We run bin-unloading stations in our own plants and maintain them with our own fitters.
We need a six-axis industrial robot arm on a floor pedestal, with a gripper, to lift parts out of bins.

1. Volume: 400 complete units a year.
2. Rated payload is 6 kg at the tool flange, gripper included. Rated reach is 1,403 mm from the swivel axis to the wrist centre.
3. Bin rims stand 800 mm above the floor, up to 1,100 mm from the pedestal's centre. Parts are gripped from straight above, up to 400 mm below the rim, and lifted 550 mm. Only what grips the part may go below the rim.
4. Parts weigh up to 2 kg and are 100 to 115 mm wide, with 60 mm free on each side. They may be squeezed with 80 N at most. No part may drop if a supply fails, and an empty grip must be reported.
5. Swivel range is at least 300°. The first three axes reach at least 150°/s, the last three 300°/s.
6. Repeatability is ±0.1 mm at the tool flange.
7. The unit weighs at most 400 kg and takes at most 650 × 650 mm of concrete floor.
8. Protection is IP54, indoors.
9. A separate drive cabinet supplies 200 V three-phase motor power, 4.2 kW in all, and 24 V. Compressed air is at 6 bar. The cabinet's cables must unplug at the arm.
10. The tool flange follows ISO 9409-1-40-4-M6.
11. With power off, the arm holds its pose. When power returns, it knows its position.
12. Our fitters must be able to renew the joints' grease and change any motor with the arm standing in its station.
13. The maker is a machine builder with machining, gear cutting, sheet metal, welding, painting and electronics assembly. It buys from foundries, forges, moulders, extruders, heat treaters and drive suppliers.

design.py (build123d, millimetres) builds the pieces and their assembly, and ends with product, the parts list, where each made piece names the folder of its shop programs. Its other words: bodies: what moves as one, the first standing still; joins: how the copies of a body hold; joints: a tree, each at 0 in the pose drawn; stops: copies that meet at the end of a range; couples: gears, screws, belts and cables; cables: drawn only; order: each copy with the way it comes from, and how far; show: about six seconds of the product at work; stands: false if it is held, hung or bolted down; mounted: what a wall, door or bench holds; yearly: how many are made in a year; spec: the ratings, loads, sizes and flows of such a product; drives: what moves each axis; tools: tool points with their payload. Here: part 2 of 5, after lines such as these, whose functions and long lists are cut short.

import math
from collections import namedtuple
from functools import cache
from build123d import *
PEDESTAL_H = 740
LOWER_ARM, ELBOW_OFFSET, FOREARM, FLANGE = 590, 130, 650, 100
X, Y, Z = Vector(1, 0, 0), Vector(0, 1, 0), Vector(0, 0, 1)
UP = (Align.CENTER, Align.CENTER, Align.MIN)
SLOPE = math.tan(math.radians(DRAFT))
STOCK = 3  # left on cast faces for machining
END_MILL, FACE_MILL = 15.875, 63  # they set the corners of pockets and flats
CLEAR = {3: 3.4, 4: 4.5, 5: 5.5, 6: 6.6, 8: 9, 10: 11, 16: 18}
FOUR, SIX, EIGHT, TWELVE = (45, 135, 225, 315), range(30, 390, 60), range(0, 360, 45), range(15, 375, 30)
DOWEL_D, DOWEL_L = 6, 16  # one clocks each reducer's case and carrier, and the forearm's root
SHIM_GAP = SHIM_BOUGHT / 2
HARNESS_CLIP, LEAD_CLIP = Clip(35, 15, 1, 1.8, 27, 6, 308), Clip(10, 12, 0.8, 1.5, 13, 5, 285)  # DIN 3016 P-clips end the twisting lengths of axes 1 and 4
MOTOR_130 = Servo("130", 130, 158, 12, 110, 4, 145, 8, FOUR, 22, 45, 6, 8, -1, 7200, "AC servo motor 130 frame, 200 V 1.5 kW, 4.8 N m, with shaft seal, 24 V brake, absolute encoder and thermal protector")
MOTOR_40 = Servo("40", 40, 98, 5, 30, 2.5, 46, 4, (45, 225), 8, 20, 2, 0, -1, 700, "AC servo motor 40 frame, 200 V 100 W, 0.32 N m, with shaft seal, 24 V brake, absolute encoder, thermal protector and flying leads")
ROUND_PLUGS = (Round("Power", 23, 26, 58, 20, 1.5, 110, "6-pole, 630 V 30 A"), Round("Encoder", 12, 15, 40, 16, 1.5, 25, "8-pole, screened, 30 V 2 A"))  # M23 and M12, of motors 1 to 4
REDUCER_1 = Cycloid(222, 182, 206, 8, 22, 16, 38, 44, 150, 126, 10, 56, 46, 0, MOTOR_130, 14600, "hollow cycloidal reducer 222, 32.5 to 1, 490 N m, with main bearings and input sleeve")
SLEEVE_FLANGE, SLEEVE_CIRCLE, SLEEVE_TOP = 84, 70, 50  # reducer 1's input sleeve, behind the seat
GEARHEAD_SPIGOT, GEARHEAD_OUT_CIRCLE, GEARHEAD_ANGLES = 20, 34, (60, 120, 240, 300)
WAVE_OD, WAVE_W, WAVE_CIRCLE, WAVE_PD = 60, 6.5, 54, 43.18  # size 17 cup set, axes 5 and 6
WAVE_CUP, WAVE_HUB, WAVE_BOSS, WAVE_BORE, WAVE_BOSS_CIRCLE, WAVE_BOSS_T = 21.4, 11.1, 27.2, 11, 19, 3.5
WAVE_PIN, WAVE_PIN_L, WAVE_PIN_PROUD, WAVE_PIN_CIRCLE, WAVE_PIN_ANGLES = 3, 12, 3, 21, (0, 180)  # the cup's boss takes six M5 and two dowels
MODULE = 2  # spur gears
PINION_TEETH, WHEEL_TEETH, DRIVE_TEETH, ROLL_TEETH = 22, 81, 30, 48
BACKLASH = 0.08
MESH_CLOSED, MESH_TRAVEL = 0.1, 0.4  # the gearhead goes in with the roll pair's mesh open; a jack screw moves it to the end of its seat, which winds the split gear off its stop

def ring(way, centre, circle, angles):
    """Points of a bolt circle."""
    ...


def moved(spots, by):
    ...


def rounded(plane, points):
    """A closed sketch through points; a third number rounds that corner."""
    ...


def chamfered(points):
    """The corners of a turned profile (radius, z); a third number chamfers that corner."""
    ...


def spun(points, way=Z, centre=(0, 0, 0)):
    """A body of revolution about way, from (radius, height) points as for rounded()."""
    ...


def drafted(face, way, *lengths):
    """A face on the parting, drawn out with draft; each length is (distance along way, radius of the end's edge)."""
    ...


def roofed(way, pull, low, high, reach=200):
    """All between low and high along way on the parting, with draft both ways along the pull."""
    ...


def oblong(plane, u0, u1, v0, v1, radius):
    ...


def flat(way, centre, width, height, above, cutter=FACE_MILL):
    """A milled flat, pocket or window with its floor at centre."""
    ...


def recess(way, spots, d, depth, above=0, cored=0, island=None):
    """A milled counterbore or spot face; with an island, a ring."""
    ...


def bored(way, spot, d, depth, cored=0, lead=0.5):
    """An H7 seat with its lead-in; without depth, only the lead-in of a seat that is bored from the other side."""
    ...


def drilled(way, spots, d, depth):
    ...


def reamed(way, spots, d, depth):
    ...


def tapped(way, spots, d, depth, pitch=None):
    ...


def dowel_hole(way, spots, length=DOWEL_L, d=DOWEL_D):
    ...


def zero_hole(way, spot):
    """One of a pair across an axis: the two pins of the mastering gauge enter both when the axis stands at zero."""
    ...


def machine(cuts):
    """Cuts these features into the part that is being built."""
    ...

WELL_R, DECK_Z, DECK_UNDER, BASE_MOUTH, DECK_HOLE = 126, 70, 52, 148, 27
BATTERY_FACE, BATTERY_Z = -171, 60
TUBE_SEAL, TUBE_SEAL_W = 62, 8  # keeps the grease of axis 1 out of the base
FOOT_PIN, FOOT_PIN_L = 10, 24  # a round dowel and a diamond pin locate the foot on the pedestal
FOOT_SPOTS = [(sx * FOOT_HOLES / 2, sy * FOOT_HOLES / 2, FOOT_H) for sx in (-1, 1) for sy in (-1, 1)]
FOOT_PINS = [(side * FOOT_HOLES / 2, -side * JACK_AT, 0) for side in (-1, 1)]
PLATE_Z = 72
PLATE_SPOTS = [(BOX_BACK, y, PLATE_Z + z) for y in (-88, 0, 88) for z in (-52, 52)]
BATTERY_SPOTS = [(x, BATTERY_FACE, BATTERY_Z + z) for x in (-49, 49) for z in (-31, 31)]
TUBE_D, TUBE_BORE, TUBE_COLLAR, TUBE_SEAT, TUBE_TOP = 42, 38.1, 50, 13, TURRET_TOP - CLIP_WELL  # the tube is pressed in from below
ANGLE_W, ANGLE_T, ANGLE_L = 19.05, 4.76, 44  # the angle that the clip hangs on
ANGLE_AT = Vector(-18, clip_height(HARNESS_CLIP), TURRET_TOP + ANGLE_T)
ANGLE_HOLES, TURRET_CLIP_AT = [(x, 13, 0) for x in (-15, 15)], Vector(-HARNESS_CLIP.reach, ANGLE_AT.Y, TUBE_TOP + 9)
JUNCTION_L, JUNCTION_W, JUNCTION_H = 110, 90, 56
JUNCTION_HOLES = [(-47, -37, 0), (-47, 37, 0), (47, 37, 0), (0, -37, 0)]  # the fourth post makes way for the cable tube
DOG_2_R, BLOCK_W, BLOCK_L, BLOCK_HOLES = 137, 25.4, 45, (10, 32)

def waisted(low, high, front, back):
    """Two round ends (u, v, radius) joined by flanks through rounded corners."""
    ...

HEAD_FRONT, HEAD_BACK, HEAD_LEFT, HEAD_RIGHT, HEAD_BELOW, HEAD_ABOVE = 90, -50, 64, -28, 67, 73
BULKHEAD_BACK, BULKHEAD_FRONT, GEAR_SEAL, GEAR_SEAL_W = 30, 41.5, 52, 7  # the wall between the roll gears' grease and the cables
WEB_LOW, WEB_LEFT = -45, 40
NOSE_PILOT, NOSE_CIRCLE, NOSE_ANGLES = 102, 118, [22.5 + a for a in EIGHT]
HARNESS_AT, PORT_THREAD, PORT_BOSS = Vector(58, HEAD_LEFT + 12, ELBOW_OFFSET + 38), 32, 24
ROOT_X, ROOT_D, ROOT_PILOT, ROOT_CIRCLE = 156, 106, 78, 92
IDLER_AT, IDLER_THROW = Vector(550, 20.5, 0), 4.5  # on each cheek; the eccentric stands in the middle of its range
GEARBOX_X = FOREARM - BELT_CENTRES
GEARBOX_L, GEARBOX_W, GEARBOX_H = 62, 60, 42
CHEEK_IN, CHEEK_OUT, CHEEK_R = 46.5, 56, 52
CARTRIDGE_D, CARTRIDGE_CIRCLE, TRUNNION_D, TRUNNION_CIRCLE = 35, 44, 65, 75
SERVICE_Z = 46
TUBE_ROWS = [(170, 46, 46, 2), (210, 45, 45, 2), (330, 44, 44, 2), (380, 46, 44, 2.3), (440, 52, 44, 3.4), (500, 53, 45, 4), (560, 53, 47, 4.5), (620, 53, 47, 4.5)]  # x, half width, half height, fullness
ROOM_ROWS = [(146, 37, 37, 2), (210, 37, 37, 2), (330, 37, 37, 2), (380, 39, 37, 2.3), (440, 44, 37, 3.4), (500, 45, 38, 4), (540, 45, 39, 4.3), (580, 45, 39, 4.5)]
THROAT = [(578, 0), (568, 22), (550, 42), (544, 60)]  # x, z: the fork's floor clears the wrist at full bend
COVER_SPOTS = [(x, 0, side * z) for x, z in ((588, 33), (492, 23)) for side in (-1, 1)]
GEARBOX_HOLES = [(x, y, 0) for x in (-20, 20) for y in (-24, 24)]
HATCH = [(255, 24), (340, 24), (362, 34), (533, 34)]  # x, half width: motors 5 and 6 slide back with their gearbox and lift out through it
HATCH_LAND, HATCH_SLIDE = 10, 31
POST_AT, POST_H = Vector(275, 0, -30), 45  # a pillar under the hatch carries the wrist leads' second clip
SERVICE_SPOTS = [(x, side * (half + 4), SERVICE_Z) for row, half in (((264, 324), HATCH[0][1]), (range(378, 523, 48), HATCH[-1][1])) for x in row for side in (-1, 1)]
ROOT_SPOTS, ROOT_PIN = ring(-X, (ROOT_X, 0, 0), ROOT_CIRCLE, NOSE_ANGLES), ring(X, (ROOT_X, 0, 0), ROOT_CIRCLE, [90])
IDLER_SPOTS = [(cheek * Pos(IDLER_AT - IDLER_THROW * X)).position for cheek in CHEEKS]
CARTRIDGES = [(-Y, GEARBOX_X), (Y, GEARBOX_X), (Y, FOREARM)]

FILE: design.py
FOREARM_CUTS = [
    *[flat(way, Vector(548, 0, 0) + way * CHEEK_OUT, 460, 126, 5) for way in (-Y, Y)],
    *[bored(way, Vector(x, 0, 0) + way * CHEEK_OUT, CARTRIDGE_D, 18) for way, x in CARTRIDGES],
    *[tapped(way, ring(way, Vector(x, 0, 0) + way * CHEEK_OUT, CARTRIDGE_CIRCLE, FOUR), 3, 7) for way, x in CARTRIDGES[:2]],
    tapped(Y, ring(Y, (FOREARM, CHEEK_OUT, 0), CARTRIDGE_CIRCLE, FOUR), 3, 11),
    bored(-Y, (FOREARM, -CHEEK_OUT, 0), TRUNNION_D, 11),
    tapped(-Y, ring(-Y, (FOREARM, -CHEEK_OUT, 0), TRUNNION_CIRCLE, SIX), 4, 11),
    *[tapped(way, moved(COVER_SPOTS, way * CHEEK_OUT), 4, 17) for way in (-Y, Y)],
    *[tapped(way, [spot], 4, 17) for way, spot in zip((-Y, Y), IDLER_SPOTS)],
    flat(Z, (400, 0, SERVICE_Z), 316, 94, 4, END_MILL),
    flat(Z, (GEARBOX_X, 0, -GEARBOX_H / 2), 74, 64, 4, END_MILL),  # the gearbox's seat
    tapped(Z, moved(GEARBOX_HOLES, Vector(GEARBOX_X, 0, -GEARBOX_H / 2)), 4, 9),
    tapped(Z, SERVICE_SPOTS, 4, 9),
    recess(Z, [POST_AT], 22, 0, above=3),
    tapped(Z, [POST_AT], LEAD_CLIP.screw, 9.5),
    zero_hole(Z, (FOREARM, (CHEEK_IN + CHEEK_OUT + 1) / 2, CHEEK_R)),
    zero_hole(Y, (ROOT_X + 9, ROOT_D / 2, 0)),
    recess(-X, [(ROOT_X, 0, 0)], ROOT_D + 4, 0, above=5, cored=70),
    bored(-X, (ROOT_X, 0, 0), ROOT_PILOT, 6, cored=70),
    tapped(-X, ROOT_SPOTS, 5, 12),
    dowel_hole(-X, ROOT_PIN),
]


def section(x, half_y, half_z, fullness):
    """A section across the forearm, from round (2) to nearly square; both halves lean in from the parting for draft."""
    halves = []
    for side in (1, -1):
        points = []
        for k in range(13):
            c, s = math.cos(k * math.pi / 12), math.sin(k * math.pi / 12)
            reach = (abs(c) ** fullness + abs(s) ** fullness) ** (-1 / fullness)
            points.append(Vector(x, (half_y - SLOPE * half_z * reach * s) * reach * c, side * half_z * reach * s))
        halves.append(Edge.make_spline(points, [Vector(0, -SLOPE, way * side) for way in (1, -1)], parameters=list(range(13))))
    return Face(Wire(halves))


def lofted(rows, count=16):
    """A smooth body through rows, by sections at even steps."""
    sections = []
    for k in range(count):
        x = rows[0][0] + (rows[-1][0] - rows[0][0]) * k / (count - 1)
        a, b = next(pair for pair in zip(rows, rows[1:]) if pair[1][0] >= x - 1e-6)
        sections.append(section(*[u + (v - u) * (x - a[0]) / (b[0] - a[0]) for u, v in zip(a, b)]))
    return Solid.make_loft([face.outer_wire() for face in sections])


def cheek_outline(inset):
    """The land on each side of the forearm that the belt cover sits on."""
    flank = [(x, z - inset, radius) for x, z, radius in ((480, 33, 60), (540, 49, 60))]
    return waisted((GEARBOX_X, 0, 33 - inset), (FOREARM, 0, CHEEK_R - inset), [(x, -z, r) for x, z, r in flank], flank[::-1])


def hatch_outline(z, out):
    """The opening over the wrist motors, grown by so much."""
    half = [(x + shift * out, y + out, radius) for (x, y), shift, radius in zip(HATCH, (-1, -0.2, -0.2, 1), (8 + out, 20, 20, 8 + out))]
    return rounded(Plane.XY.offset(z), [(x, -y, radius) for x, y, radius in half] + half[::-1])


def throat(back):
    """All in front of the fork's floor, moved back by so much."""
    floor = [(x - back, z) for x, z in THROAT]
    with BuildPart() as gap:
        extrude(rounded(Plane.XZ, [(720, -60), (720, 60), floor[3], (*floor[2], 20), (*floor[1], 20), (*floor[0], 12), (floor[1][0], -floor[1][1], 20), (floor[2][0], -floor[2][1], 20), (floor[3][0], -60)]), amount=70, both=True)
    return gap.part


@cache
def forearm_skin():
    high = 70
    with BuildPart() as gap:
        add(throat(0))
        wide = CHEEK_IN + high * SLOPE
        extrude(rounded(Plane.YZ, [(CHEEK_IN, 0), (wide, high), (-wide, high), (-CHEEK_IN, 0), (-wide, -high), (wide, -high)]), amount=800, both=True, mode=Mode.INTERSECT)
    with BuildPart() as cheeks:
        extrude(Plane.XZ * cheek_outline(0), amount=70, both=True)
        add(roofed(Y, Z, -CHEEK_OUT - 3.5, CHEEK_OUT + 3.5), mode=Mode.INTERSECT)
    with BuildPart() as skin:
        add(spun([(0, ROOT_X - 5), (ROOT_D / 2, ROOT_X - 5), (ROOT_D / 2, ROOT_X + 19, 5), (42, ROOT_X + 40), (0, ROOT_X + 40)], X))
        add(roofed(X, Z, ROOT_X - 3.5, FOREARM), mode=Mode.INTERSECT)
        add(lofted(TUBE_ROWS))
        add(cheeks.part)
        add(drafted(hatch_outline(0, HATCH_LAND), Z, (SERVICE_Z + 2, 0)))  # land of the service cover
        add(gap.part, mode=Mode.SUBTRACT)
    return skin.part


def service_window(top):
    """The cored hatch, run up to top."""
    return drafted(hatch_outline(8, 0), Z, (top - 8, 0))


@cache
def forearm_room():
    """The cored tube and motor room, with a pad for the gearbox and a boss for the pillar."""
    with BuildPart() as room:
        add(lofted(ROOM_ROWS))
        add(throat(6), mode=Mode.SUBTRACT)
        add(drafted(oblong(Plane.XY.offset(-50), GEARBOX_X - 27, GEARBOX_X + 27, -30, 30, 8), Z, (52 - GEARBOX_H / 2, 0)), mode=Mode.SUBTRACT)
        add(spun([(0, -10), (10, -10), (9, 2), (0, 2)], Z, POST_AT), mode=Mode.SUBTRACT)
        add(service_window(SERVICE_Z + 3))
    return room.part


def make_forearm():
    with BuildPart() as forearm:
        add(forearm_skin())
        add(forearm_room(), mode=Mode.SUBTRACT)
        machine(FOREARM_CUTS)
    return forearm.part


# ---------------------------------------------------------------- wrist body
WRIST_R, WRIST_HALF, WRIST_BARREL, WRIST_FRONT = 46, 45, 88, 47
MITRE_BACK = 22  # from the apex to the back of every mitre gear
SPLINE_5, SPLINE_6 = 43, 50.5  # seats of the circular splines, from the wrist centre
WRIST_CIRCLE, RETAINER_X, RETAINER_PITCH = 76, MITRE_BACK + 14, 49
CUP_5 = SPLINE_5 - WAVE_CUP
CUP_5_SPOTS = ring(-Y, (0, -CUP_5, 0), WAVE_BOSS_CIRCLE, SIX)
CUP_5_PINS = ring(-Y, (0, -CUP_5, 0), WAVE_PIN_CIRCLE, WAVE_PIN_ANGLES)
NIPPLE_5, OUTLET_5 = (10, 15, WRIST_R - 3), (-WRIST_R, 1 - CUP_5, 0)  # grease goes in at the mitre pair, and out behind each strain wave set
BYPASS_6 = Vector(WRIST_FRONT - WAVE_W, 16.5, -8)  # it passes the bearings by this drilling to axis 6, and through the hollow bend shaft to axis 5
WRIST_SPOTS = ring(X, (WRIST_FRONT, 0, 0), WRIST_CIRCLE, (50, 90, 130, 230, 270, 310))
RETAINER_SPOTS = ring(X, (RETAINER_X, 0, 0), RETAINER_PITCH, (90, 270))
WRIST_CUTS = [
    *[flat(way, way * WRIST_HALF, 250, 120, 5) for way in (-Y, Y)],
    bored(-Y, -Y * WRIST_HALF, 80, 7.5),  # seal
    bored(-Y, -Y * (WRIST_HALF - 7.5), 78, 10.5),  # bend bearing
    recess(-Y, [-Y * 27], 72, 2),
    recess(-Y, [-Y * 25], 46, 25 - CUP_5),
    recess(-Y, [-Y * CUP_5], 46, 3, island=WAVE_BOSS),
    bored(-Y, -Y * CUP_5, WAVE_BORE, 3, lead=0.3),  # tail bearing of the input shaft
    drilled(-Y, [-Y * (CUP_5 - 3)], 9, 9),
    tapped(-Y, CUP_5_SPOTS, 5, 11),
    reamed(-Y, CUP_5_PINS, WAVE_PIN, 10),
    bored(Y, Y * WRIST_HALF, 52, 7.5),  # seal
    bored(Y, Y * (WRIST_HALF - 7.5), 42, 14.5 + SHIM_GAP),  # support bearing
    recess(Y, [Y * (23 - SHIM_GAP)], 37, 2 - SHIM_GAP),
    recess(Y, [Y * 21], 26, 33),  # room of the mitre pair
    flat(X, (WRIST_FRONT, 0, 0), 250, 120, 5),
    bored(X, (WRIST_FRONT, 0, 0), WAVE_OD, 6.5),
    recess(X, [(RETAINER_X + 4.5, 0, 0)], 30, 4.5),
    flat(X, (RETAINER_X, 0, 0), 12, 58.5, 4.5, 9.525),
    bored(X, (RETAINER_X, 0, 0), 22, RETAINER_X - MITRE_BACK),
    recess(X, [(MITRE_BACK, 0, 0)], 20, MITRE_BACK),
    drilled(X, [BYPASS_6], 4, BYPASS_6.X - 7),
    tapped(X, RETAINER_SPOTS, 3, 7),
    tapped(X, WRIST_SPOTS, 4, 11),
    recess(Z, [NIPPLE_5], 14, 0, above=4),
    tapped(Z, [NIPPLE_5], 6, 8),
    drilled(Z, [NIPPLE_5], 5, 38),
    zero_hole(Z, (0, WRIST_HALF - 11, WRIST_R)),
    zero_hole(-Z, (27, 0, -WRIST_BARREL / 2)),
    tapped(-X, [OUTLET_5], 8, 10),
    drilled(-X, [OUTLET_5], 3, 25),
]


@cache
def wrist_skin():
    half = WRIST_HALF + STOCK
    with BuildPart() as skin:
        add(spun([(0, -half - 1), (WRIST_R, -half - 1), (WRIST_R, half + 1), (0, half + 1)], Y))
        add(spun([(0, 0), (WRIST_BARREL / 2, 0), (WRIST_BARREL / 2, WRIST_FRONT + 4), (0, WRIST_FRONT + 4)], X))
        add(roofed(Y, Z, -half, half), mode=Mode.INTERSECT)
        add(roofed(X, Z, -2 * WRIST_R, WRIST_FRONT + STOCK), mode=Mode.INTERSECT)
    return skin.part


def make_wrist_body():
    with BuildPart() as body:
        add(wrist_skin())
        machine(WRIST_CUTS)
    return body.part


# ---------------------------------------------------------------- cast covers; z = 0 is the joint face
COVER_H, COVER_WALL, COVER_SEAT = 25, 4, 17
BELT_COVER_HOLES = [(x, z, COVER_SEAT) for x, _, z in COVER_SPOTS]
BELT_COVER_CUTS = [
    flat(-Z, (548, 0, 0), 460, 126, 3),
    recess(Z, BELT_COVER_HOLES, 8, 0, above=COVER_H - COVER_SEAT + 1),
    drilled(Z, BELT_COVER_HOLES, CLEAR[4], COVER_SEAT + 1),
]
JUNCTION_SEAT = 47
OUTLET_SPOTS = [[(x, y, JUNCTION_H - 1) for x in row] for row, y in (((-24, 7), -15), ((-34, -10), 16))]  # of two power sockets and two encoder sockets
CONDUIT_PORT = Vector(-JUNCTION_L / 2 + 1.5, 0, 29)
JUNCTION_CUTS = [
    flat(-Z, (0, 0, 0), 260, 120, 3),
    flat(Z, (0, 0, JUNCTION_H - 1), 260, 120, 4),
    recess(Z, moved(JUNCTION_HOLES, Z * JUNCTION_SEAT), 9.8, 0, above=JUNCTION_H - JUNCTION_SEAT),
    drilled(Z, moved(JUNCTION_HOLES, Z * JUNCTION_SEAT), CLEAR[5], JUNCTION_SEAT + 1),
    *[tapped(Z, spots, plug.mount, 9, pitch=1.5) for spots, plug in zip(OUTLET_SPOTS, ROUND_PLUGS)],
    recess(-X, [CONDUIT_PORT], 47, 0, above=3),
    tapped(-X, [CONDUIT_PORT], PORT_THREAD, 12, pitch=1.5),
]


COVER_PARTING = Plane.XY.offset(-2)


@cache
def belt_cover_skin():
    return drafted(COVER_PARTING * cheek_outline(2), Z, (COVER_H + 2, 11))


@cache
def belt_cover_room():
    with BuildPart() as room:
        add(drafted(COVER_PARTING * cheek_outline(2 + COVER_WALL), Z, (COVER_H + 2 - COVER_WALL, 7)))
        for x, y, _ in BELT_COVER_HOLES:  # a post for each screw
            add(drafted(oblong(Plane.XY.offset(COVER_H), x - 7, x + 7, *sorted((y - math.copysign(7, y), y + math.copysign(22, y))), 6), Z, (-COVER_H - 3, 0)), mode=Mode.SUBTRACT)
    return room.part


def make_belt_cover():
    with BuildPart() as cover:
        add(belt_cover_skin())
        add(belt_cover_room(), mode=Mode.SUBTRACT)
        machine(BELT_COVER_CUTS)
    return cover.part


@cache
def junction_skin():
    return drafted(oblong(COVER_PARTING, -JUNCTION_L / 2, JUNCTION_L / 2, -JUNCTION_W / 2, JUNCTION_W / 2, 8), Z, (JUNCTION_H + 3, 4))


@cache
def junction_room():
    l, w, wall, post = JUNCTION_L / 2, JUNCTION_W / 2, 5, 15
    with BuildPart() as room:
        add(drafted(oblong(COVER_PARTING, wall + 2.5 - l, l - wall, wall - w, w - wall, 4), Z, (JUNCTION_H + 1 - wall, 2.5)))
        for x, y, _ in JUNCTION_HOLES:  # a post for each screw
            add(drafted(oblong(Plane.XY.offset(JUNCTION_H), x - post / 2, x + post / 2, y - post / 2, y + post / 2, 5), Z, (-JUNCTION_H - 3, 0)), mode=Mode.SUBTRACT)
    return room.part


def make_junction_cover():
    with BuildPart() as cover:
        add(junction_skin())
        add(junction_room(), mode=Mode.SUBTRACT)
        machine(JUNCTION_CUTS)
    return cover.part


# ---------------------------------------------------------------- pedestal
PLATE_T, TOP_T, TOP_W, FLOOR_W = 25.4, 24, 450, 560
COLUMN_D, COLUMN_WALL, COLUMN_H = 406.4, 9.53, PEDESTAL_H - TOP_T - PLATE_T
COLUMN_HEAD = 100  # the top plate is welded to this short ring and faced on it, as the whole pedestal is too tall for the mill; the butt seam is ground flush
RIB_T, RIB_W = 12.7, 104
PLATE_EDGE, RIB_EDGE = 1, 0.5  # chamfers on the cut edges that a hand meets
ANCHOR_SPOTS = [(x, y, PLATE_T) for x in (-250, 0, 250) for y in (-250, 0, 250) if x or y]
ISLAND = 160  # stays as rolled, under the base, round the vent holes
VENT_SPOTS = ring(Z, (0, 0, PLATE_T), 140, FOUR)
TOP_FACING = [flat(Z, spot, *sizes, 2) for angles, sizes in (((90, 270), (TOP_W + 140, 180)), ((0, 180), (180, TOP_W + 140))) for spot in ring(Z, (0, 0, TOP_T), ISLAND + 180, angles)]
TOP_CUTS = [drilled(Z, VENT_SPOTS, CLEAR[8], PLATE_T + 1), tapped(Z, [(x, y, TOP_T) for x, y, _ in FOOT_SPOTS], 16, TOP_T + 4)]
TOP_PINS = [dowel_hole(Z, moved(FOOT_PINS, TOP_T * Z), FOOT_PIN_L, FOOT_PIN)]


def floor_plate_flat():
    with BuildSketch() as plate:
        RectangleRounded(FLOOR_W, FLOOR_W, 10)
        Circle(60, mode=Mode.SUBTRACT)  # vents the column
    return plate.face()


FLOOR_CUTS = [drilled(Z, ANCHOR_SPOTS, CLEAR[16], PLATE_T + 1)]


def plate(face, thickness, cuts=()):
    with BuildPart() as part:
        extrude(face, amount=thickness, dir=Z)
        machine(cuts)
    return part.part


def eased(piece, size, way, *levels):
    """The piece with a chamfer round each face that lies at one of these levels along way."""
    with BuildPart() as part:
        add(piece)
        faces = [face for face in part.faces().filter_by(Axis((0, 0, 0), way)) if any(abs(face.center().dot(way) - level) < 0.01 for level in levels)]
        chamfer([edge for face in faces for edge in face.outer_wire().edges()], size)
    return part.part


def floor_plate_blank():
    return plate(floor_plate_flat(), PLATE_T, FLOOR_CUTS)


def make_floor_plate():
    return eased(floor_plate_blank(), PLATE_EDGE, Z, PLATE_T)


def top_plate_flat():
    return oblong(Plane.XY, -TOP_W / 2, TOP_W / 2, -TOP_W / 2, TOP_W / 2, 6)


def top_plate_blank():
    return plate(top_plate_flat(), PLATE_T, TOP_FACING + TOP_CUTS + TOP_PINS)


def make_top_plate():
    return eased(top_plate_blank(), PLATE_EDGE, Z, 0, TOP_T)


def pipe(length):
    with BuildPart() as column:
        with BuildSketch():
            Circle(COLUMN_D / 2)
            Circle(COLUMN_D / 2 - COLUMN_WALL, mode=Mode.SUBTRACT)
        extrude(amount=length)
    return column.part


def make_column():
    return pipe(COLUMN_H - COLUMN_HEAD)


def make_column_head():
    return pipe(COLUMN_HEAD)


def rib_flat():
    snipe = 14  # clears the column's seams
    return rounded(Plane.XY, [(snipe, 0), (RIB_W, 0), (RIB_W, COLUMN_H), (snipe, COLUMN_H), (0, COLUMN_H - snipe), (0, snipe)])


def rib_blank():
    return plate(rib_flat(), RIB_T)


def make_rib():
    return eased(rib_blank(), RIB_EDGE, X, RIB_W)


# ---------------------------------------------------------------- turned pieces: (radius, z, chamfer) round the half section
PLAY, WIDE_PLAY, SLIP = 0.02, 0.04, 0.005  # off the radius of a pilot, of a pilot over 100, and of a seat for a bearing or hub
GRIP = 0.025  # on the radius of a press fit
NIP, FLOAT = 0.2, 0.3  # the gap that lets screws clamp a bearing's ring, and the end float of a shaft between two shoulders
NOSE_BACK, NOSE_FRONT, ROLL_GEAR_X, ROLL_FACE = 76, 142, 49, 16
SPINDLE_BORE, SPINDLE_CIRCLE, SPINDLE_FLANGE, SPINDLE_NECK = 40, 50, 144, 70
ROLL_OD, ROLL_W, ROLL_LAND, ROLL_SEAL, ROLL_SHOULDER = 85, 13, 79, 90, NOSE_FRONT - 10  # two angular contact bearings 7912, back to back
ROLL_SEAT = ROLL_OD - 0.03  # the middle of N7
SHAFT_D, SHAFT_FLAT, SHAFT_START = 8, 3.5, 11
KEY_LENGTHS, HUB_KEY, HUB_KEY_SEAT = {2: 8, 5: 20, 6: 20}, 2, 2.8  # DIN 6885; the key of an 8 mm shaft lies so far from its axis
PULLEY_AT, PULLEY_L = 61, 13.7
SHAFT_END = PULLEY_AT + PULLEY_L
CAP_UNDER, CAP_TOP, CAP_BEARING, TRUNNION_FLANGE = 58.5, 61.2, 55, 84
CROSS_SEAL, BEND_SEAL, BEND_COLLAR, SHAFT_SEAL_W = 14, 18, 10, 4  # a lip seal on each pulley's shaft keeps the grease off the belts
CROSS_SEAL_Z, BEND_SEAL_Z = PULLEY_AT - 5.5, CAP_BEARING - 0.5  # their air sides
CAP_BOSS, WAVE_5 = BEND_SEAL_Z - SHAFT_SEAL_W, SPLINE_5 + WAVE_W
ROLLER_X, ROLLER_W, CAP_FRONT = 74.5, 10, 91.5
CUP_6 = SPLINE_6 + WAVE_CUP
ADAPTER_T, ARM_T = 20, 7.94
ISO_CIRCLE, ISO_RIM, ISO_RECESS, ISO_PIN = 40, 50, 25, 6  # ISO 9409-1-40-4-M6
SHAFT_R = SHAFT_D / 2 - SLIP
TUBE_L = TUBE_TOP - (DECK_Z - TUBE_SEAL_W + 1)

CABLE_TUBE = [(TUBE_BORE / 2, 0, 0.5), (TUBE_D / 2 + GRIP, 0, 0.5), (TUBE_D / 2 + GRIP, -TUBE_SEAT), (TUBE_COLLAR / 2, -TUBE_SEAT, 0.5), (TUBE_COLLAR / 2, -TUBE_SEAT - 4, 0.5), (TUBE_D / 2, -TUBE_SEAT - 4),
              (TUBE_D / 2, -TUBE_L, 1), (TUBE_BORE / 2, -TUBE_L, 0.5)]
NOSE = [(ROLL_SEAT / 2, NOSE_BACK, 0.5), (NOSE_PILOT / 2 - WIDE_PLAY, NOSE_BACK, 1), (NOSE_PILOT / 2 - WIDE_PLAY, HEAD_FRONT), (64, HEAD_FRONT, 0.5), (64, HEAD_FRONT + 12, 1), (ROOT_D / 2, HEAD_FRONT + 12),
        (ROOT_D / 2, NOSE_FRONT, 1.5), (ROLL_SEAL / 2, NOSE_FRONT, 0.5), (ROLL_SEAL / 2, NOSE_FRONT - 8), (ROLL_SEAT / 2, NOSE_FRONT - 8, 0.5), (ROLL_SEAT / 2, ROLL_SHOULDER - ROLL_W),
        (ROLL_LAND / 2, ROLL_SHOULDER - ROLL_W), (ROLL_LAND / 2, NOSE_BACK + ROLL_W + SHIM_GAP), (ROLL_SEAT / 2, NOSE_BACK + ROLL_W + SHIM_GAP)]
NOSE_CUTS = [drilled(Z, ring(Z, (0, 0, HEAD_FRONT + 12), NOSE_CIRCLE, NOSE_ANGLES), CLEAR[5], 13)]
SPINDLE = [(SPINDLE_BORE / 2, ROLL_GEAR_X + ROLL_FACE, 1), (30 - SLIP, ROLL_GEAR_X + ROLL_FACE, 1), (30 - SLIP, ROLL_SHOULDER), (SPINDLE_NECK / 2, ROLL_SHOULDER, 0.5), (SPINDLE_NECK / 2, SPINDLE_FLANGE),
           (ROOT_D / 2, SPINDLE_FLANGE, 1), (ROOT_D / 2, ROOT_X, 0.5), (ROOT_PILOT / 2 - PLAY, ROOT_X), (ROOT_PILOT / 2 - PLAY, ROOT_X + 4, 0.5), (SPINDLE_BORE / 2, ROOT_X + 4, 1)]
SPINDLE_CUTS = [recess(-Z, ring(Z, (0, 0, SPINDLE_FLANGE), ROOT_CIRCLE, NOSE_ANGLES), 9.5, 5.5), drilled(-Z, ring(Z, (0, 0, SPINDLE_FLANGE + 5.5), ROOT_CIRCLE, NOSE_ANGLES), CLEAR[5], 7.5),
                tapped(-Z, ring(Z, (0, 0, ROLL_GEAR_X + ROLL_FACE), SPINDLE_CIRCLE, SIX), 5, 11), reamed(-Z, ring(Z, (0, 0, SPINDLE_FLANGE), ROOT_CIRCLE, [90]), DOWEL_D, ROOT_X - SPINDLE_FLANGE + 1)]
CARTRIDGE = [(8, MITRE_BACK, 0.3), (15 - SLIP, MITRE_BACK, 0.5), (15 - SLIP, GEARBOX_W / 2), (CARTRIDGE_D / 2 - PLAY, GEARBOX_W / 2, 1), (CARTRIDGE_D / 2 - PLAY, CHEEK_OUT),
             (26, CHEEK_OUT, 0.3), (26, PULLEY_AT, 0.5), (8, PULLEY_AT, 0.3), (8, PULLEY_AT - 5), (CROSS_SEAL / 2, PULLEY_AT - 5, 0.3), (CROSS_SEAL / 2, CROSS_SEAL_Z - SHAFT_SEAL_W),
             (6.5, CROSS_SEAL_Z - SHAFT_SEAL_W), (6.5, MITRE_BACK + 5), (8, MITRE_BACK + 5)]
CARTRIDGE_CUTS = [drilled(Z, ring(Z, (0, 0, PULLEY_AT), CARTRIDGE_CIRCLE, FOUR), CLEAR[3], 6)]
TRUNNION = [(22.5, 27, 0.5), (30 - SLIP, 27, 0.5), (30 - SLIP, 37), (TRUNNION_D / 2 - PLAY, 37, 0.7), (TRUNNION_D / 2 - PLAY, CHEEK_OUT), (TRUNNION_FLANGE / 2, CHEEK_OUT, 0.3),
            (TRUNNION_FLANGE / 2, CAP_UNDER, 0.3), (WAVE_OD / 2, CAP_UNDER, 0.5), (WAVE_OD / 2, SPLINE_5), (22.5, SPLINE_5, 0.3)]
TRUNNION_CUTS = [drilled(Z, ring(Z, (0, 0, CAP_UNDER), TRUNNION_CIRCLE, SIX), CLEAR[4], 3.5), tapped(Z, ring(Z, (0, 0, SPLINE_5), WAVE_CIRCLE, TWELVE), 3, 7)]
BEND_CAP = [(BEND_SEAL / 2, CAP_BOSS, 0.3), (14, CAP_BOSS, 0.5), (14, CAP_BEARING), (WAVE_OD / 2 - PLAY, CAP_BEARING, 0.5), (WAVE_OD / 2 - PLAY, CAP_UNDER), (TRUNNION_FLANGE / 2, CAP_UNDER, 0.3),
            (TRUNNION_FLANGE / 2, CAP_TOP, 0.5), (7, CAP_TOP), (7, CAP_BEARING + 5), (8, CAP_BEARING + 5), (8, BEND_SEAL_Z, 0.3), (BEND_SEAL / 2, BEND_SEAL_Z)]
BEND_CAP_CUTS = [drilled(Z, ring(Z, (0, 0, CAP_TOP), TRUNNION_CIRCLE, SIX), CLEAR[4], 3.5)]
CROSS_SHAFT = [(0, SHAFT_START), (SHAFT_R, SHAFT_START, 0.5), (SHAFT_R, SHAFT_END, 0.5), (0, SHAFT_END)]
BEND_SHAFT = [(0, CUP_5 - 3), (2.5 - SLIP, CUP_5 - 3, 0.4), (2.5 - SLIP, CUP_5 + 2 + FLOAT), (SHAFT_R, CUP_5 + 2 + FLOAT, 0.7), (SHAFT_R, WAVE_5), (BEND_COLLAR / 2, WAVE_5), (BEND_COLLAR / 2, CAP_BEARING, 0.3),
              (SHAFT_R, CAP_BEARING), (SHAFT_R, SHAFT_END, 0.5), (0, SHAFT_END)]
TWIST_SHAFT = [(0, SHAFT_START), (SHAFT_R, SHAFT_START, 0.5), (SHAFT_R, RETAINER_X), (5.5, RETAINER_X), (5.5, SPLINE_6 - WAVE_HUB), (SHAFT_R, SPLINE_6 - WAVE_HUB), (SHAFT_R, SPLINE_6, 0.5), (0, SPLINE_6)]
MITRE_SET, WAVE_SET, PULLEY_SET = 18, 8.8, 7.35  # heights of the set screws in their hubs
MITRE_KEY, WAVE_KEY, PULLEY_KEY = 17, 5.5, 7  # and of the middles of their keys


def hub_seats(*heights):
    """For each hub, a flat for its set screw and a keyway opposite."""
    return [cut for screw, key in heights for cut in (flat(X, (SHAFT_FLAT, 0, screw), 16, 4, 1, 3.175), flat(-X, (-HUB_KEY_SEAT, 0, key), HUB_KEY, KEY_LENGTHS[HUB_KEY], 1.3, 1.587))]


PULLEY_SEAT = (PULLEY_AT + PULLEY_SET, PULLEY_AT + PULLEY_KEY)
CROSS_SHAFT_CUTS = hub_seats((MITRE_SET, MITRE_KEY), PULLEY_SEAT)
BEND_SHAFT_CUTS = hub_seats((WAVE_5 - WAVE_SET, WAVE_5 - WAVE_KEY), PULLEY_SEAT)
BYPASS_5 = [drilled(-Z, [(0, 0, CUP_5 - 3)], 2.5, 14.5), drilled(X, [(SHAFT_D / 2, 0, CUP_5 + 10)], 2.5, SHAFT_D + 1)]  # takes the grease past the tail bearing into the cup

TWIST_SHAFT_CUTS = hub_seats((MITRE_SET, MITRE_KEY), (SPLINE_6 - WAVE_SET, SPLINE_6 - WAVE_KEY))
ROLLER_END = ROLLER_X + ROLLER_W
FLANGE_HOUSING = [(WAVE_OD / 2, WRIST_FRONT, 0.5), (WRIST_BARREL / 2, WRIST_FRONT, 0.7), (WRIST_BARREL / 2, ROLLER_END - 1 - NIP, 0.7), (32.5, ROLLER_END - 1 - NIP, 0.5), (32.5, ROLLER_X), (29.5, ROLLER_X),
                  (29.5, ROLLER_X - 4.5), (22.5, ROLLER_X - 4.5), (22.5, SPLINE_6, 0.3), (WAVE_OD / 2, SPLINE_6)]
WRIST_ANGLES = (50, 90, 130, 230, 270, 310)
OUTLET_6 = (-WRIST_BARREL / 2, 0, CUP_6 - 7)  # for grease
FLANGE_HOUSING_CUTS = [drilled(-Z, ring(Z, (0, 0, WRIST_FRONT), WRIST_CIRCLE, WRIST_ANGLES), CLEAR[4], 38), tapped(-Z, ring(Z, (0, 0, SPLINE_6), WAVE_CIRCLE, TWELVE), 3, 7),
                       tapped(-X, [OUTLET_6], 8, 10), drilled(-X, [OUTLET_6], 4, 23)]
FLANGE_CAP = [(32.5, ROLLER_END - 1, 0.3), (WRIST_BARREL / 2, ROLLER_END - 1, 0.7), (WRIST_BARREL / 2, CAP_FRONT, 1.2), (31, CAP_FRONT, 0.5), (31, CAP_FRONT - 5), (28.5, CAP_FRONT - 5), (28.5, ROLLER_END), (32.5, ROLLER_END)]
FLANGE_CAP_CUTS = [recess(Z, ring(Z, (0, 0, CAP_FRONT), WRIST_CIRCLE, WRIST_ANGLES), 7.6, 4), drilled(Z, ring(Z, (0, 0, CAP_FRONT - 4), WRIST_CIRCLE, WRIST_ANGLES), CLEAR[4], 5)]
HUB_X, HUB_R, HUB_SHOULDER = ROLLER_X + 2.5, 20 + SLIP, ROLLER_END + SHIM_GAP  # the roller bearing's inner ring is pressed onto this k5 seat, against its shim
TOOL_FLANGE = [(0, HUB_X), (HUB_R, HUB_X, 0.5), (HUB_R, HUB_SHOULDER), (ISO_RIM / 2, HUB_SHOULDER, 0.3), (ISO_RIM / 2, FLANGE, 0.7), (ISO_RECESS / 2, FLANGE, 0.5), (ISO_RECESS / 2, FLANGE - 6), (0, FLANGE - 6)]
TOOL_FLANGE_CUTS = [tapped(Z, ring(Z, (0, 0, FLANGE), ISO_CIRCLE, FOUR), 6, 10.5), reamed(Z, ring(Z, (0, 0, FLANGE), ISO_CIRCLE, [90]), ISO_PIN, 8), tapped(-Z, ring(Z, (0, 0, HUB_X), WAVE_BOSS_CIRCLE, SIX), 5, 10),
                    reamed(-Z, ring(Z, (0, 0, HUB_X), WAVE_PIN_CIRCLE, WAVE_PIN_ANGLES), WAVE_PIN, CUP_6 - WAVE_PIN_PROUD + WAVE_PIN_L - HUB_X), zero_hole(-Y, (0, -ISO_RIM / 2, FLANGE - 4.5))]
CLAMP_DISC = [(0, CUP_6 - 3), (WAVE_BORE / 2 - PLAY, CUP_6 - 3, 0.4), (WAVE_BORE / 2 - PLAY, CUP_6), (WAVE_BOSS / 2, CUP_6), (WAVE_BOSS / 2, CUP_6 + 0.8), (24, CUP_6 + 0.8, 0.3), (24, ROLLER_X), (20 - PLAY, ROLLER_X), (20 - PLAY, HUB_X, 0.4), (0, HUB_X)]  # its rim nips the inner ring by one leaf of the shim, about 10 kN, before it seats on the tool flange
CLAMP_DISC_CUTS = [drilled(Z, ring(Z, (0, 0, HUB_X), WAVE_BOSS_CIRCLE, SIX), CLEAR[5], 6), reamed(Z, ring(Z, (0, 0, HUB_X), WAVE_PIN_CIRCLE, WAVE_PIN_ANGLES), WAVE_PIN, 6)]
GRIPPER_TOP = ADAPTER_T + ARM_T
ADAPTER = [(0, -5), (ISO_RECESS / 2 - PLAY, -5, 0.5), (ISO_RECESS / 2 - PLAY, 0), (44, 0, 1.5), (44, ADAPTER_T, 1), (ISO_RECESS / 2 - PLAY, ADAPTER_T), (ISO_RECESS / 2 - PLAY, GRIPPER_TOP + 5, 0.5), (0, GRIPPER_TOP + 5)]
ADAPTER_SEAT, GRIPPER_HOLES = 11, [(y, z, 0) for y in (-18, 18) for z in (-26, 26)]  # the gripper's screws lie beside its cylinder
ADAPTER_CUTS = [drilled(-Z, ring(Z, (0, 0, 0), ISO_CIRCLE, FOUR), CLEAR[6], ADAPTER_T + 1), reamed(-Z, ring(Z, (0, 0, 0), ISO_CIRCLE, [90]), ISO_PIN, 8.2),
                recess(Z, ring(Z, (0, 0, ADAPTER_T), ISO_CIRCLE, FOUR), 11, ADAPTER_T - ADAPTER_SEAT), tapped(Z, moved(GRIPPER_HOLES, Z * ADAPTER_T), 6, 12)]
IDLER_BORE, IDLER_D, IDLER_W = 17, 35, 10
IDLER_SEAT = PULLEY_AT + PULLEY_SET - IDLER_W / 2 - CHEEK_OUT
ECCENTRIC_H = IDLER_SEAT + IDLER_W - 1
ECCENTRIC = [(0, 0), (11, 0, 0.3), (11, IDLER_SEAT, 0.3), (IDLER_BORE / 2 - 0.015, IDLER_SEAT), (IDLER_BORE / 2 - 0.015, ECCENTRIC_H, 0.3), (0, ECCENTRIC_H)]
ECCENTRIC_CUTS = [drilled(Z, [(side * IDLER_THROW, 0, ECCENTRIC_H) for side in (-1, 1)], CLEAR[4], ECCENTRIC_H + 1)]  # one hole for the screw, one for the key that turns it


def turned(profile, cuts=()):
    with BuildPart() as part:
        revolve(rounded(Plane.XZ, chamfered(profile)), axis=Axis.Z)
        machine(cuts)
    return part.part


def make_cable_tube():
    return turned(CABLE_TUBE)


def make_nose():
    return turned(NOSE, NOSE_CUTS)


def make_spindle():
    return turned(SPINDLE, SPINDLE_CUTS)


def make_cartridge():
    return turned(CARTRIDGE, CARTRIDGE_CUTS)


def make_trunnion():
    return turned(TRUNNION, TRUNNION_CUTS)


def make_bend_cap():
    return turned(BEND_CAP, BEND_CAP_CUTS)


def make_cross_shaft():
    return turned(CROSS_SHAFT, CROSS_SHAFT_CUTS)


def make_bend_shaft():
    return turned(BEND_SHAFT, BEND_SHAFT_CUTS + BYPASS_5)


def make_twist_shaft():
    return turned(TWIST_SHAFT, TWIST_SHAFT_CUTS)


def make_flange_housing():
    return turned(FLANGE_HOUSING, FLANGE_HOUSING_CUTS)


def make_flange_cap():
    return turned(FLANGE_CAP, FLANGE_CAP_CUTS)


def make_tool_flange():
    return turned(TOOL_FLANGE, TOOL_FLANGE_CUTS)


def make_clamp_disc():
    return turned(CLAMP_DISC, CLAMP_DISC_CUTS)


def make_eccentric():
    return turned(ECCENTRIC, ECCENTRIC_CUTS)


def make_adapter():
    return turned(ADAPTER, ADAPTER_CUTS)


# ---------------------------------------------------------------- spur gears
WHEEL_FACE, PINION_L, KEY_ABOVE = 14, 38.5, 2.8  # the pinion stands proud of its shaft, for the end washer to clamp


def tip(teeth):
    return MODULE * (teeth + 2) / 2


PINION = [(MOTOR_130.shaft / 2, 0, 0.5), (tip(PINION_TEETH), 0, 0.5), (tip(PINION_TEETH), WHEEL_FACE, 0.5), (18, WHEEL_FACE), (18, PINION_L, 0.5), (MOTOR_130.shaft / 2, PINION_L, 0.5)]
CENTRE_WHEEL = [(REDUCER_1.sleeve / 2, 0, 0.5), (tip(WHEEL_TEETH), 0, 0.5), (tip(WHEEL_TEETH), WHEEL_FACE, 0.5), (REDUCER_1.sleeve / 2, WHEEL_FACE, 0.5)]
CENTRE_WHEEL_CUTS = [drilled(Z, ring(Z, (0, 0, WHEEL_FACE), SLEEVE_CIRCLE, SIX), CLEAR[5], WHEEL_FACE + 1)]
DRIVE_GEAR = [(GEARHEAD_SPIGOT / 2, 0, 0.5), (tip(DRIVE_TEETH), 0, 0.5), (tip(DRIVE_TEETH), ROLL_FACE, 0.5), (GEARHEAD_SPIGOT / 2, ROLL_FACE, 0.5)]
DRIVE_GEAR_CUTS = [drilled(Z, ring(Z, (0, 0, ROLL_FACE), GEARHEAD_OUT_CIRCLE, SIX), CLEAR[4], ROLL_FACE + 1)]
SEAL_HUB, SEAL_HUB_BORE, SEAL_HUB_L = 35, 28, ROLL_GEAR_X - BULKHEAD_BACK - 2  # it carries the wrist leads through the bulkhead's lip seal
# The rear half of the roll gear's teeth is a split gear, which four die springs turn against the drive gear's other flanks:
# 4 x 174 N give 26 N m, over the axis's rated torque, so that the run-out of the hardened teeth leaves no play.
SPLIT_Z, SPLIT_BORE, SPLIT_FLOAT = ROLL_FACE / 2, 62, 0.2
SPLIT_TURN = math.degrees(2 * (BACKLASH - MESH_CLOSED * math.tan(math.radians(20))) / (MODULE * ROLL_TEETH / 2))  # it stands so far ahead of the roll gear
SPRING_D, SPRING_BORE, SPRING_FREE, SPRING_RATE, SPRING_CIRCLE, SPRING_ANGLES = 6, 3, 15, 78, 75, range(0, 360, 90)  # the rate is in N/mm
POCKET_L, POCKET_W, POCKET_DEPTH, POCKET_SHIFT = SPRING_FREE + 0.5, 8.5, SPRING_D / 2 + 0.1, 1.4  # the springs are laid in free, and the split gear is turned until its screws enter
SPRING_FITTED = POCKET_L - 2 * POCKET_SHIFT + SPRING_CIRCLE / 2 * math.radians(SPLIT_TURN)
KEEPER_D, KEEPER_HOLE, KEEPER_THREAD, KEEPER_TIP = 5, 5.4, 4, 6  # four shoulder screws keep it on, and stop it when it is out of mesh


def spring_pockets(way, side):
    """Each spring lies half in one gear and half in the other; their pockets are shifted to opposite sides, so that each gear bears one of its ends."""
    middle = Pos(SPRING_CIRCLE / 2, side * POCKET_SHIFT, SPLIT_Z - way.Z * POCKET_DEPTH)
    return [flat(way, (Rot(0, 0, angle) * middle).position, *((POCKET_L, POCKET_W) if angle % 180 else (POCKET_W, POCKET_L)), POCKET_DEPTH, 3.175) for angle in SPRING_ANGLES]


SPLIT_GEAR = [(SPLIT_BORE / 2, SPLIT_FLOAT, 0.5), (tip(ROLL_TEETH), SPLIT_FLOAT, 0.5), (tip(ROLL_TEETH), SPLIT_Z, 0.5), (SPLIT_BORE / 2, SPLIT_Z, 0.5)]
SPLIT_GEAR_CUTS = [*spring_pockets(Z, -1), drilled(Z, ring(Z, (0, 0, SPLIT_Z), SPRING_CIRCLE, FOUR), KEEPER_HOLE, SPLIT_Z + 1)]
ROLL_GEAR = [(SEAL_HUB_BORE / 2, -SEAL_HUB_L, 0.5), (SEAL_HUB / 2, -SEAL_HUB_L, 1), (SEAL_HUB / 2, 0), (SPLIT_BORE / 2 - PLAY, 0, 0.5), (SPLIT_BORE / 2 - PLAY, SPLIT_Z), (tip(ROLL_TEETH), SPLIT_Z, 0.5),
             (tip(ROLL_TEETH), ROLL_FACE, 0.5), (33, ROLL_FACE), (33, NOSE_BACK - ROLL_GEAR_X, 0.3), (30, NOSE_BACK - ROLL_GEAR_X, 0.5), (30, ROLL_FACE), (SEAL_HUB_BORE / 2, ROLL_FACE, 1)]
ROLL_GEAR_CUTS = [drilled(-Z, ring(Z, (0, 0, 0), SPINDLE_CIRCLE, SIX), CLEAR[5], ROLL_FACE + 1), *spring_pockets(-Z, 1),
                  tapped(-Z, ring(Z, (0, 0, SPLIT_Z), SPRING_CIRCLE, FOUR), KEEPER_THREAD, ROLL_FACE - SPLIT_Z + 1.5)]


def half_tooth(module, teeth, radius, backlash):
    """Half the angle that a 20 degree involute tooth takes at that radius."""
    pressure = math.radians(20)
    base = module * teeth / 2 * math.cos(pressure)
    here = math.acos(min(base / radius, 1))
    return (math.pi / 2 - backlash / module) / teeth + math.tan(pressure) - pressure - math.tan(here) + here


def spur(profile, teeth, face, cuts=()):
    """A turned blank less the gaps between its teeth; one tooth points along x."""
    pitch = MODULE * teeth / 2
    flank = [(r, math.pi / teeth - half_tooth(MODULE, teeth, r, BACKLASH)) for r in (pitch + f * MODULE for f in (-0.9, -0.45, 0, 0.5, 1.1))]
    points = [(r * math.cos(a), r * math.sin(a)) for r, a in flank]
    root = (pitch - 1.25 * MODULE, 0.12 * MODULE)
    with BuildSketch() as gap:
        with BuildLine():
            for side in (1, -1):
                Spline([(x, side * y) for x, y in points])
                RadiusArc((root[0], side * root[1]), (points[0][0], side * points[0][1]), side * 0.5 * MODULE)
            Line(root, (root[0], -root[1]))
            Line(points[-1], (points[-1][0], -points[-1][1]))
        make_face()
    with BuildPart() as gear:
        add(turned(profile, cuts))
        with BuildSketch():
            with PolarLocations(0, teeth, start_angle=180 / teeth):
                add(gap.sketch)
        extrude(amount=face, mode=Mode.SUBTRACT)
    return gear.part


def make_pinion():
    with BuildPart() as pinion:
        add(spur(PINION, PINION_TEETH, WHEEL_FACE))
        Box(MOTOR_130.shaft / 2 + KEY_ABOVE, MOTOR_130.key, PINION_L, align=(Align.MIN, Align.CENTER, Align.MIN), mode=Mode.SUBTRACT)  # DIN 6885 keyway
    return pinion.part


def make_centre_wheel():
    return spur(CENTRE_WHEEL, WHEEL_TEETH, WHEEL_FACE, CENTRE_WHEEL_CUTS)


def make_drive_gear():
    return spur(DRIVE_GEAR, DRIVE_TEETH, ROLL_FACE, DRIVE_GEAR_CUTS)


def make_roll_gear():
    return spur(ROLL_GEAR, ROLL_TEETH, ROLL_FACE, ROLL_GEAR_CUTS)


def make_split_gear():
    return spur(SPLIT_GEAR, ROLL_TEETH, SPLIT_Z, SPLIT_GEAR_CUTS)


# ---------------------------------------------------------------- milled pieces
EARTH_5, GEARBOX_NIPPLE, GEARBOX_OUTLET = (-20, 0, GEARBOX_H / 2), (0, 0, GEARBOX_H / 2), (20, 0, GEARBOX_H / 2)
MOTOR_5_SPOTS = ring(X, (-GEARBOX_L / 2, 0, 0), MOTOR_40.circle, (135, 315))
MOTOR_6_SPOTS = ring(-X, (GEARBOX_L / 2, 0, 0), MOTOR_40.circle, MOTOR_40.angles)
GEARBOX_CUTS = [
    *[cut for way, span in ((X, GEARBOX_L), (Y, GEARBOX_W)) for cut in (bored(way, way * span / 2, MOTOR_40.pilot, span + 1), bored(-way, -way * span / 2, MOTOR_40.pilot, 0))],
    tapped(-X, MOTOR_5_SPOTS, 4, 8), tapped(X, MOTOR_6_SPOTS, 4, 8),
    drilled(Z, moved(GEARBOX_HOLES, Z * GEARBOX_H / 2), CLEAR[4], GEARBOX_H + 1),
    tapped(Z, [EARTH_5], 4, 8), tapped(Z, [GEARBOX_NIPPLE], 6, 9), tapped(Z, [GEARBOX_OUTLET], 8, 10),
]
GEARBOX_SECTION = [(sy * GEARBOX_W / 2, sz * GEARBOX_H / 2, 2) for sy, sz in ((1, 1), (-1, 1), (-1, -1), (1, -1))]


def make_gearbox():
    """Carries motors 5 and 6 face to face and houses both mitre pairs."""
    with BuildPart() as box:
        extrude(rounded(Plane.YZ, GEARBOX_SECTION), amount=GEARBOX_L / 2, both=True)
        machine(GEARBOX_CUTS)
    return box.part


BLOCK_CUTS = [drilled(-X, [(-BLOCK_W / 2, 0, z) for z in BLOCK_HOLES], CLEAR[8], BLOCK_W + 1)]


def make_stop_block():
    """The shoulder's rear stop."""
    with BuildPart() as block:
        Box(BLOCK_W, BLOCK_W, BLOCK_L, align=UP)
        machine(BLOCK_CUTS)
    return block.part


ANGLE_CUTS = [drilled(Z, ANGLE_HOLES, CLEAR[5], ANGLE_T + 1), tapped(-Y, [TURRET_CLIP_AT - ANGLE_AT], HARNESS_CLIP.screw, ANGLE_T + 2)]


def make_clip_angle():
    """Lies on the turret's deck, and holds the harness's clip down in its well."""
    with BuildPart() as angle:
        extrude(rounded(Plane.YZ, [(0, 0), (ANGLE_W, 0), (ANGLE_W, -ANGLE_T), (ANGLE_T, -ANGLE_T), (ANGLE_T, -ANGLE_W), (0, -ANGLE_W)]), amount=ANGLE_L / 2, both=True)
        machine(ANGLE_CUTS)
    return angle.part


# The gripper is drawn as it hangs on the flange: x down the rods, y along the stroke.
GRIPPER_H, GRIPPER_LEFT, GRIPPER_RIGHT, GRIPPER_HALF, GRIPPER_WALL = 65, 48, -153, 40, 8
ROOF, GRIPPER_LOW = GRIPPER_TOP + GRIPPER_WALL, GRIPPER_TOP + GRIPPER_H
FIXED_Y, SLIDING_Y, ROD_D, ROD_END = 15, -135, 19.05, 625
STROKE, ROD_THREAD = 40, 10
ROD_WALL = 2.6  # steel tubes, which give 5 mm together under the grip: the tips open to 128 and hold parts from 95 up
INSERT_SEAT, INSERT_L, BRAZE_GAP = 14, 25, 0.05  # a threaded insert is silver-brazed into the root of each
RAIL_Y, RAIL_L, RAIL_PITCH, CARRIAGE_Y, CARRIAGE_H, CARRIAGE_PITCH = -95, 104, 60, -115, 28, 26  # size 15
CYLINDER_AT, CYLINDER_L, CYLINDER_W, CYLINDER_PITCH = Vector(ROOF + 38, GRIPPER_LEFT - GRIPPER_WALL, 0), 37 + STROKE, 35.5, 22  # ISO 21287, bore 20
SLIDER_FACE, SLIDER_L, SLIDER_STEP, SLIDER_HALF, SLIDER_LOW, SLIDER_GRIP = CYLINDER_AT.Y - CYLINDER_L - 6 - STROKE, 63, 25, 20, 124, 25.5
FINGER_PLATE_T = 9.53
RAIL_SPOTS = [(ROOF, RAIL_Y + side * RAIL_PITCH / 2, 0) for side in (-1, 1)]
CARRIAGE_SPOTS = [(ROOF + CARRIAGE_H, CARRIAGE_Y + y * CARRIAGE_PITCH / 2, z * CARRIAGE_PITCH / 2) for y in (-1, 1) for z in (-1, 1)]
CYLINDER_SPOTS = [CYLINDER_AT + Vector(x, GRIPPER_WALL, z) for x in (-CYLINDER_PITCH / 2, CYLINDER_PITCH / 2) for z in (-CYLINDER_PITCH / 2, CYLINDER_PITCH / 2)]
PORT_SPOTS = [CYLINDER_AT - Vector(0, y, CYLINDER_W / 2) for y in (6, CYLINDER_L - 6)]
SENSOR_TRIP, SENSOR_SLOT = 1, 20  # the slider's rear edge leaves the switch so far before the rods have closed on nothing; it is set in a slot
SENSOR_AT = Vector(CYLINDER_AT.X, SLIDER_FACE - SLIDER_L + STROKE - SENSOR_TRIP, -GRIPPER_HALF)
FINGER_PLATE_SPOTS = [(GRIPPER_LOW, y, z) for y in (-32, 28) for z in (-36, 36)]
GRIPPER_OUTLINE = [(GRIPPER_LEFT, GRIPPER_HALF, 4), (GRIPPER_RIGHT, GRIPPER_HALF, 4), (GRIPPER_RIGHT, -GRIPPER_HALF, 4), (GRIPPER_LEFT, -GRIPPER_HALF, 4)]
GRIPPER_CUTS = [
    flat(X, (ROOF, (GRIPPER_LEFT + GRIPPER_RIGHT - 3) / 2, 0), GRIPPER_LEFT - GRIPPER_RIGHT - 13, 2 * (GRIPPER_HALF - GRIPPER_WALL), GRIPPER_H - GRIPPER_WALL, END_MILL),
    tapped(X, FINGER_PLATE_SPOTS, 4, 9),
    bored(-X, (GRIPPER_TOP, 0, 0), ISO_RECESS, GRIPPER_WALL + 1),
    drilled(-X, [(GRIPPER_TOP, y, z) for y, z, _ in GRIPPER_HOLES], CLEAR[6], GRIPPER_WALL + 1),
    tapped(-X, moved(RAIL_SPOTS, -X * GRIPPER_WALL), 4, GRIPPER_WALL + 2),
    drilled(Y, CYLINDER_SPOTS, CLEAR[5], GRIPPER_WALL + 1),
    drilled(-Z, moved(PORT_SPOTS, Z * (CYLINDER_W / 2 - GRIPPER_HALF)), 11, GRIPPER_WALL + 9),
    flat(-Z, SENSOR_AT + (GRIPPER_WALL + 1) * Z, 8.4, SENSOR_SLOT, GRIPPER_WALL + 1, 6.35),
]
SLIDER_OUTLINE = [(SLIDER_FACE, SLIDER_HALF, 2), (SLIDER_FACE - SLIDER_L, SLIDER_HALF, 2), (SLIDER_FACE - SLIDER_L, -SLIDER_HALF, 2), (SLIDER_FACE, -SLIDER_HALF, 2)]
SLIDER_SEAT = ROOF + CARRIAGE_H + SLIDER_GRIP
SLIDER_CUTS = [
    flat(X, (SLIDER_SEAT, SLIDER_FACE - 5, 0), 2 * SLIDER_STEP - 10, 2 * SLIDER_HALF + 24, SLIDER_LOW - SLIDER_SEAT, END_MILL),
    recess(X, moved(CARRIAGE_SPOTS[:2], X * SLIDER_GRIP), 8, 0, above=SLIDER_LOW - SLIDER_SEAT),
    drilled(-X, CARRIAGE_SPOTS, CLEAR[4], SLIDER_GRIP + 1),
    tapped(X, [(SLIDER_LOW, SLIDING_Y, 0)], ROD_THREAD, 18),
    tapped(Y, [(CYLINDER_AT.X, SLIDER_FACE, 0)], 6, 12),
]


def make_gripper_body():
    with BuildPart() as body:
        extrude(rounded(Plane.YZ.offset(GRIPPER_TOP), GRIPPER_OUTLINE), amount=GRIPPER_H, dir=X)
        machine(GRIPPER_CUTS)
    return body.part


def make_slider():
    with BuildPart() as slider:
        extrude(rounded(Plane.YZ.offset(ROOF + CARRIAGE_H), SLIDER_OUTLINE), amount=SLIDER_LOW - ROOF - CARRIAGE_H, dir=X)
        machine(SLIDER_CUTS)
    return slider.part


FIXED_ROD_L, SLIDING_ROD_L = ROD_END - GRIPPER_LOW - FINGER_PLATE_T, ROD_END - SLIDER_LOW


def rod_cuts(length):
    """The seat of the insert that takes its stud, and a hole for a tommy bar under the rubber tip."""
    return [reamed(-Z, [(0, 0, 0)], INSERT_SEAT, INSERT_L + 1), drilled(X, [(ROD_D / 2, 0, length - 20)], 8, ROD_D + 1)]


def rod(length):
    with BuildPart() as finger:
        Cylinder(ROD_D / 2, length, align=UP)
        Hole(ROD_D / 2 - ROD_WALL)
        machine(rod_cuts(length))
    return finger.part


ROD_INSERT = [(0, 0), (INSERT_SEAT / 2 - BRAZE_GAP, 0, 0.3), (INSERT_SEAT / 2 - BRAZE_GAP, INSERT_L, 0.5), (0, INSERT_L)]
INSERT_CUTS = [tapped(-Z, [(0, 0, 0)], ROD_THREAD, INSERT_L + 3)]


def make_rod_insert():
    return turned(ROD_INSERT, INSERT_CUTS)


def make_fixed_rod():
    return rod(FIXED_ROD_L)


def make_sliding_rod():
    return rod(SLIDING_ROD_L)


# ---------------------------------------------------------------- sheet pieces
CONNECTOR_T, BATTERY_T, THIN_T, SHELF_T, SHELF_BEND = 4.76, 1.9, 2.28, 4.76, 5
SERVICE_T = 3.42
SOCKET_Y, SOCKET_L, SOCKET_W, SOCKET_FLANGE = (-42, 42), (72, 92), 35, 6  # bulkhead housings: size 10 B for the signals and 16 B for the power, so that neither takes the other's hood
SOCKET_HOLES = [[(x, side * (length + 11) / 2, 0) for x in (-16, 16) for side in (-1, 1)] for length in SOCKET_L]
AIR_INLET, EARTH_STUD, BRACKET_HOLES = (0, -32, 0), (0, -8, 0), [(y, 14, 0) for y in (-10, 10)]
CONNECTOR_CUTS = [tapped(Z, [(x + centre, y, CONNECTOR_T) for centre, spots in zip(SOCKET_Y, SOCKET_HOLES) for x, y, _ in spots], 4, 7), tapped(Z, moved([AIR_INLET], Z * CONNECTOR_T), 12, 8, pitch=1),
                  tapped(Z, moved([EARTH_STUD], Z * CONNECTOR_T), 4, 7), tapped(Z, moved(BRACKET_HOLES, Z * CONNECTOR_T), 5, 7)]
BOARD_L, BOARD_W, BOARD_T, BOARD_CORNER, STANDOFF_H = 80, 50, 1.6, 2, 8
BOARD_PLUG, BOARD_CELL = (-17, 14), (0, -12)
BOARD_PEGS = [(BOARD_CELL[0] + side * 23.24, BOARD_CELL[1] - side * 6) for side in (-1, 1)]  # of the AA holder
BOARD_HOLES = [(x, y, 0) for x in (-35, 35) for y in (-20, 20)]
BATTERY_COVER_CUTS = [drilled(Z, moved(BOARD_HOLES, Z * BATTERY_T), 4.2, BATTERY_T + 1)]  # for self-clinching standoffs
HOSE_Y, HOSE_PITCH, HOSE_SIDE = 208, 46, 17  # the switch's lead lies so far beside the hose, in slots that are open to the side
VALVE_HOLES = [(72, y, 0) for y in (-105, -55)]
SHELF_Z = WEB_LOW - 23
FINGER_PLATE_CUTS = [tapped(Z, [(FIXED_Y, 0, FINGER_PLATE_T)], ROD_THREAD, FINGER_PLATE_T + 3.5), drilled(Z, [(y, z, FINGER_PLATE_T) for _, y, z in FINGER_PLATE_SPOTS], CLEAR[4], FINGER_PLATE_T + 1)]
HOSE_ARM_CUTS = [tapped(Z, ring(Z, (HOSE_Y, 0, ARM_T), HOSE_PITCH, (0, 180)), 5, ARM_T + 2), drilled(Z, moved(GRIPPER_HOLES, Z * ARM_T), CLEAR[6], ARM_T + 1)]


def pierced(outline, *holes):
    """A flat blank less round holes, each given as (points, diameter)."""
    with BuildSketch() as blank:
        add(outline)
        for points, d in holes:
            with Locations(*[tuple(point)[:2] for point in points]):
                Circle(d / 2, mode=Mode.SUBTRACT)
    return blank.face()


def connector_plate_flat():
    with BuildSketch() as blank:
        RectangleRounded(196, 120, 6)
        for y, length in zip(SOCKET_Y, SOCKET_L):
            with Locations((y, 0)):
                RectangleRounded(SOCKET_W, length - 6, 3, mode=Mode.SUBTRACT)
    return pierced(blank.face(), ([(y, z - PLATE_Z) for _, y, z in PLATE_SPOTS], CLEAR[5]))


def make_connector_plate():
    return plate(connector_plate_flat(), CONNECTOR_T, CONNECTOR_CUTS)


def battery_cover_flat():
    return pierced(oblong(Plane.XY, -55, 55, -38, 38, 4), ([(x, z - BATTERY_Z) for x, _, z in BATTERY_SPOTS], CLEAR[4]))


def make_battery_cover():
    return plate(battery_cover_flat(), BATTERY_T, BATTERY_COVER_CUTS)


def make_battery_board():
    """Keeps the six encoders' turn counts while the cabinet is off."""
    return plate(pierced(oblong(Plane.XY, -BOARD_L / 2, BOARD_L / 2, -BOARD_W / 2, BOARD_W / 2, BOARD_CORNER), (BOARD_HOLES, 3.2), (BOARD_PEGS, 2.64)), BOARD_T)


def service_cover_flat():
    return pierced(hatch_outline(0, HATCH_LAND - 1.5), (SERVICE_SPOTS, CLEAR[4]))


def make_service_cover():
    return plate(service_cover_flat(), SERVICE_T)
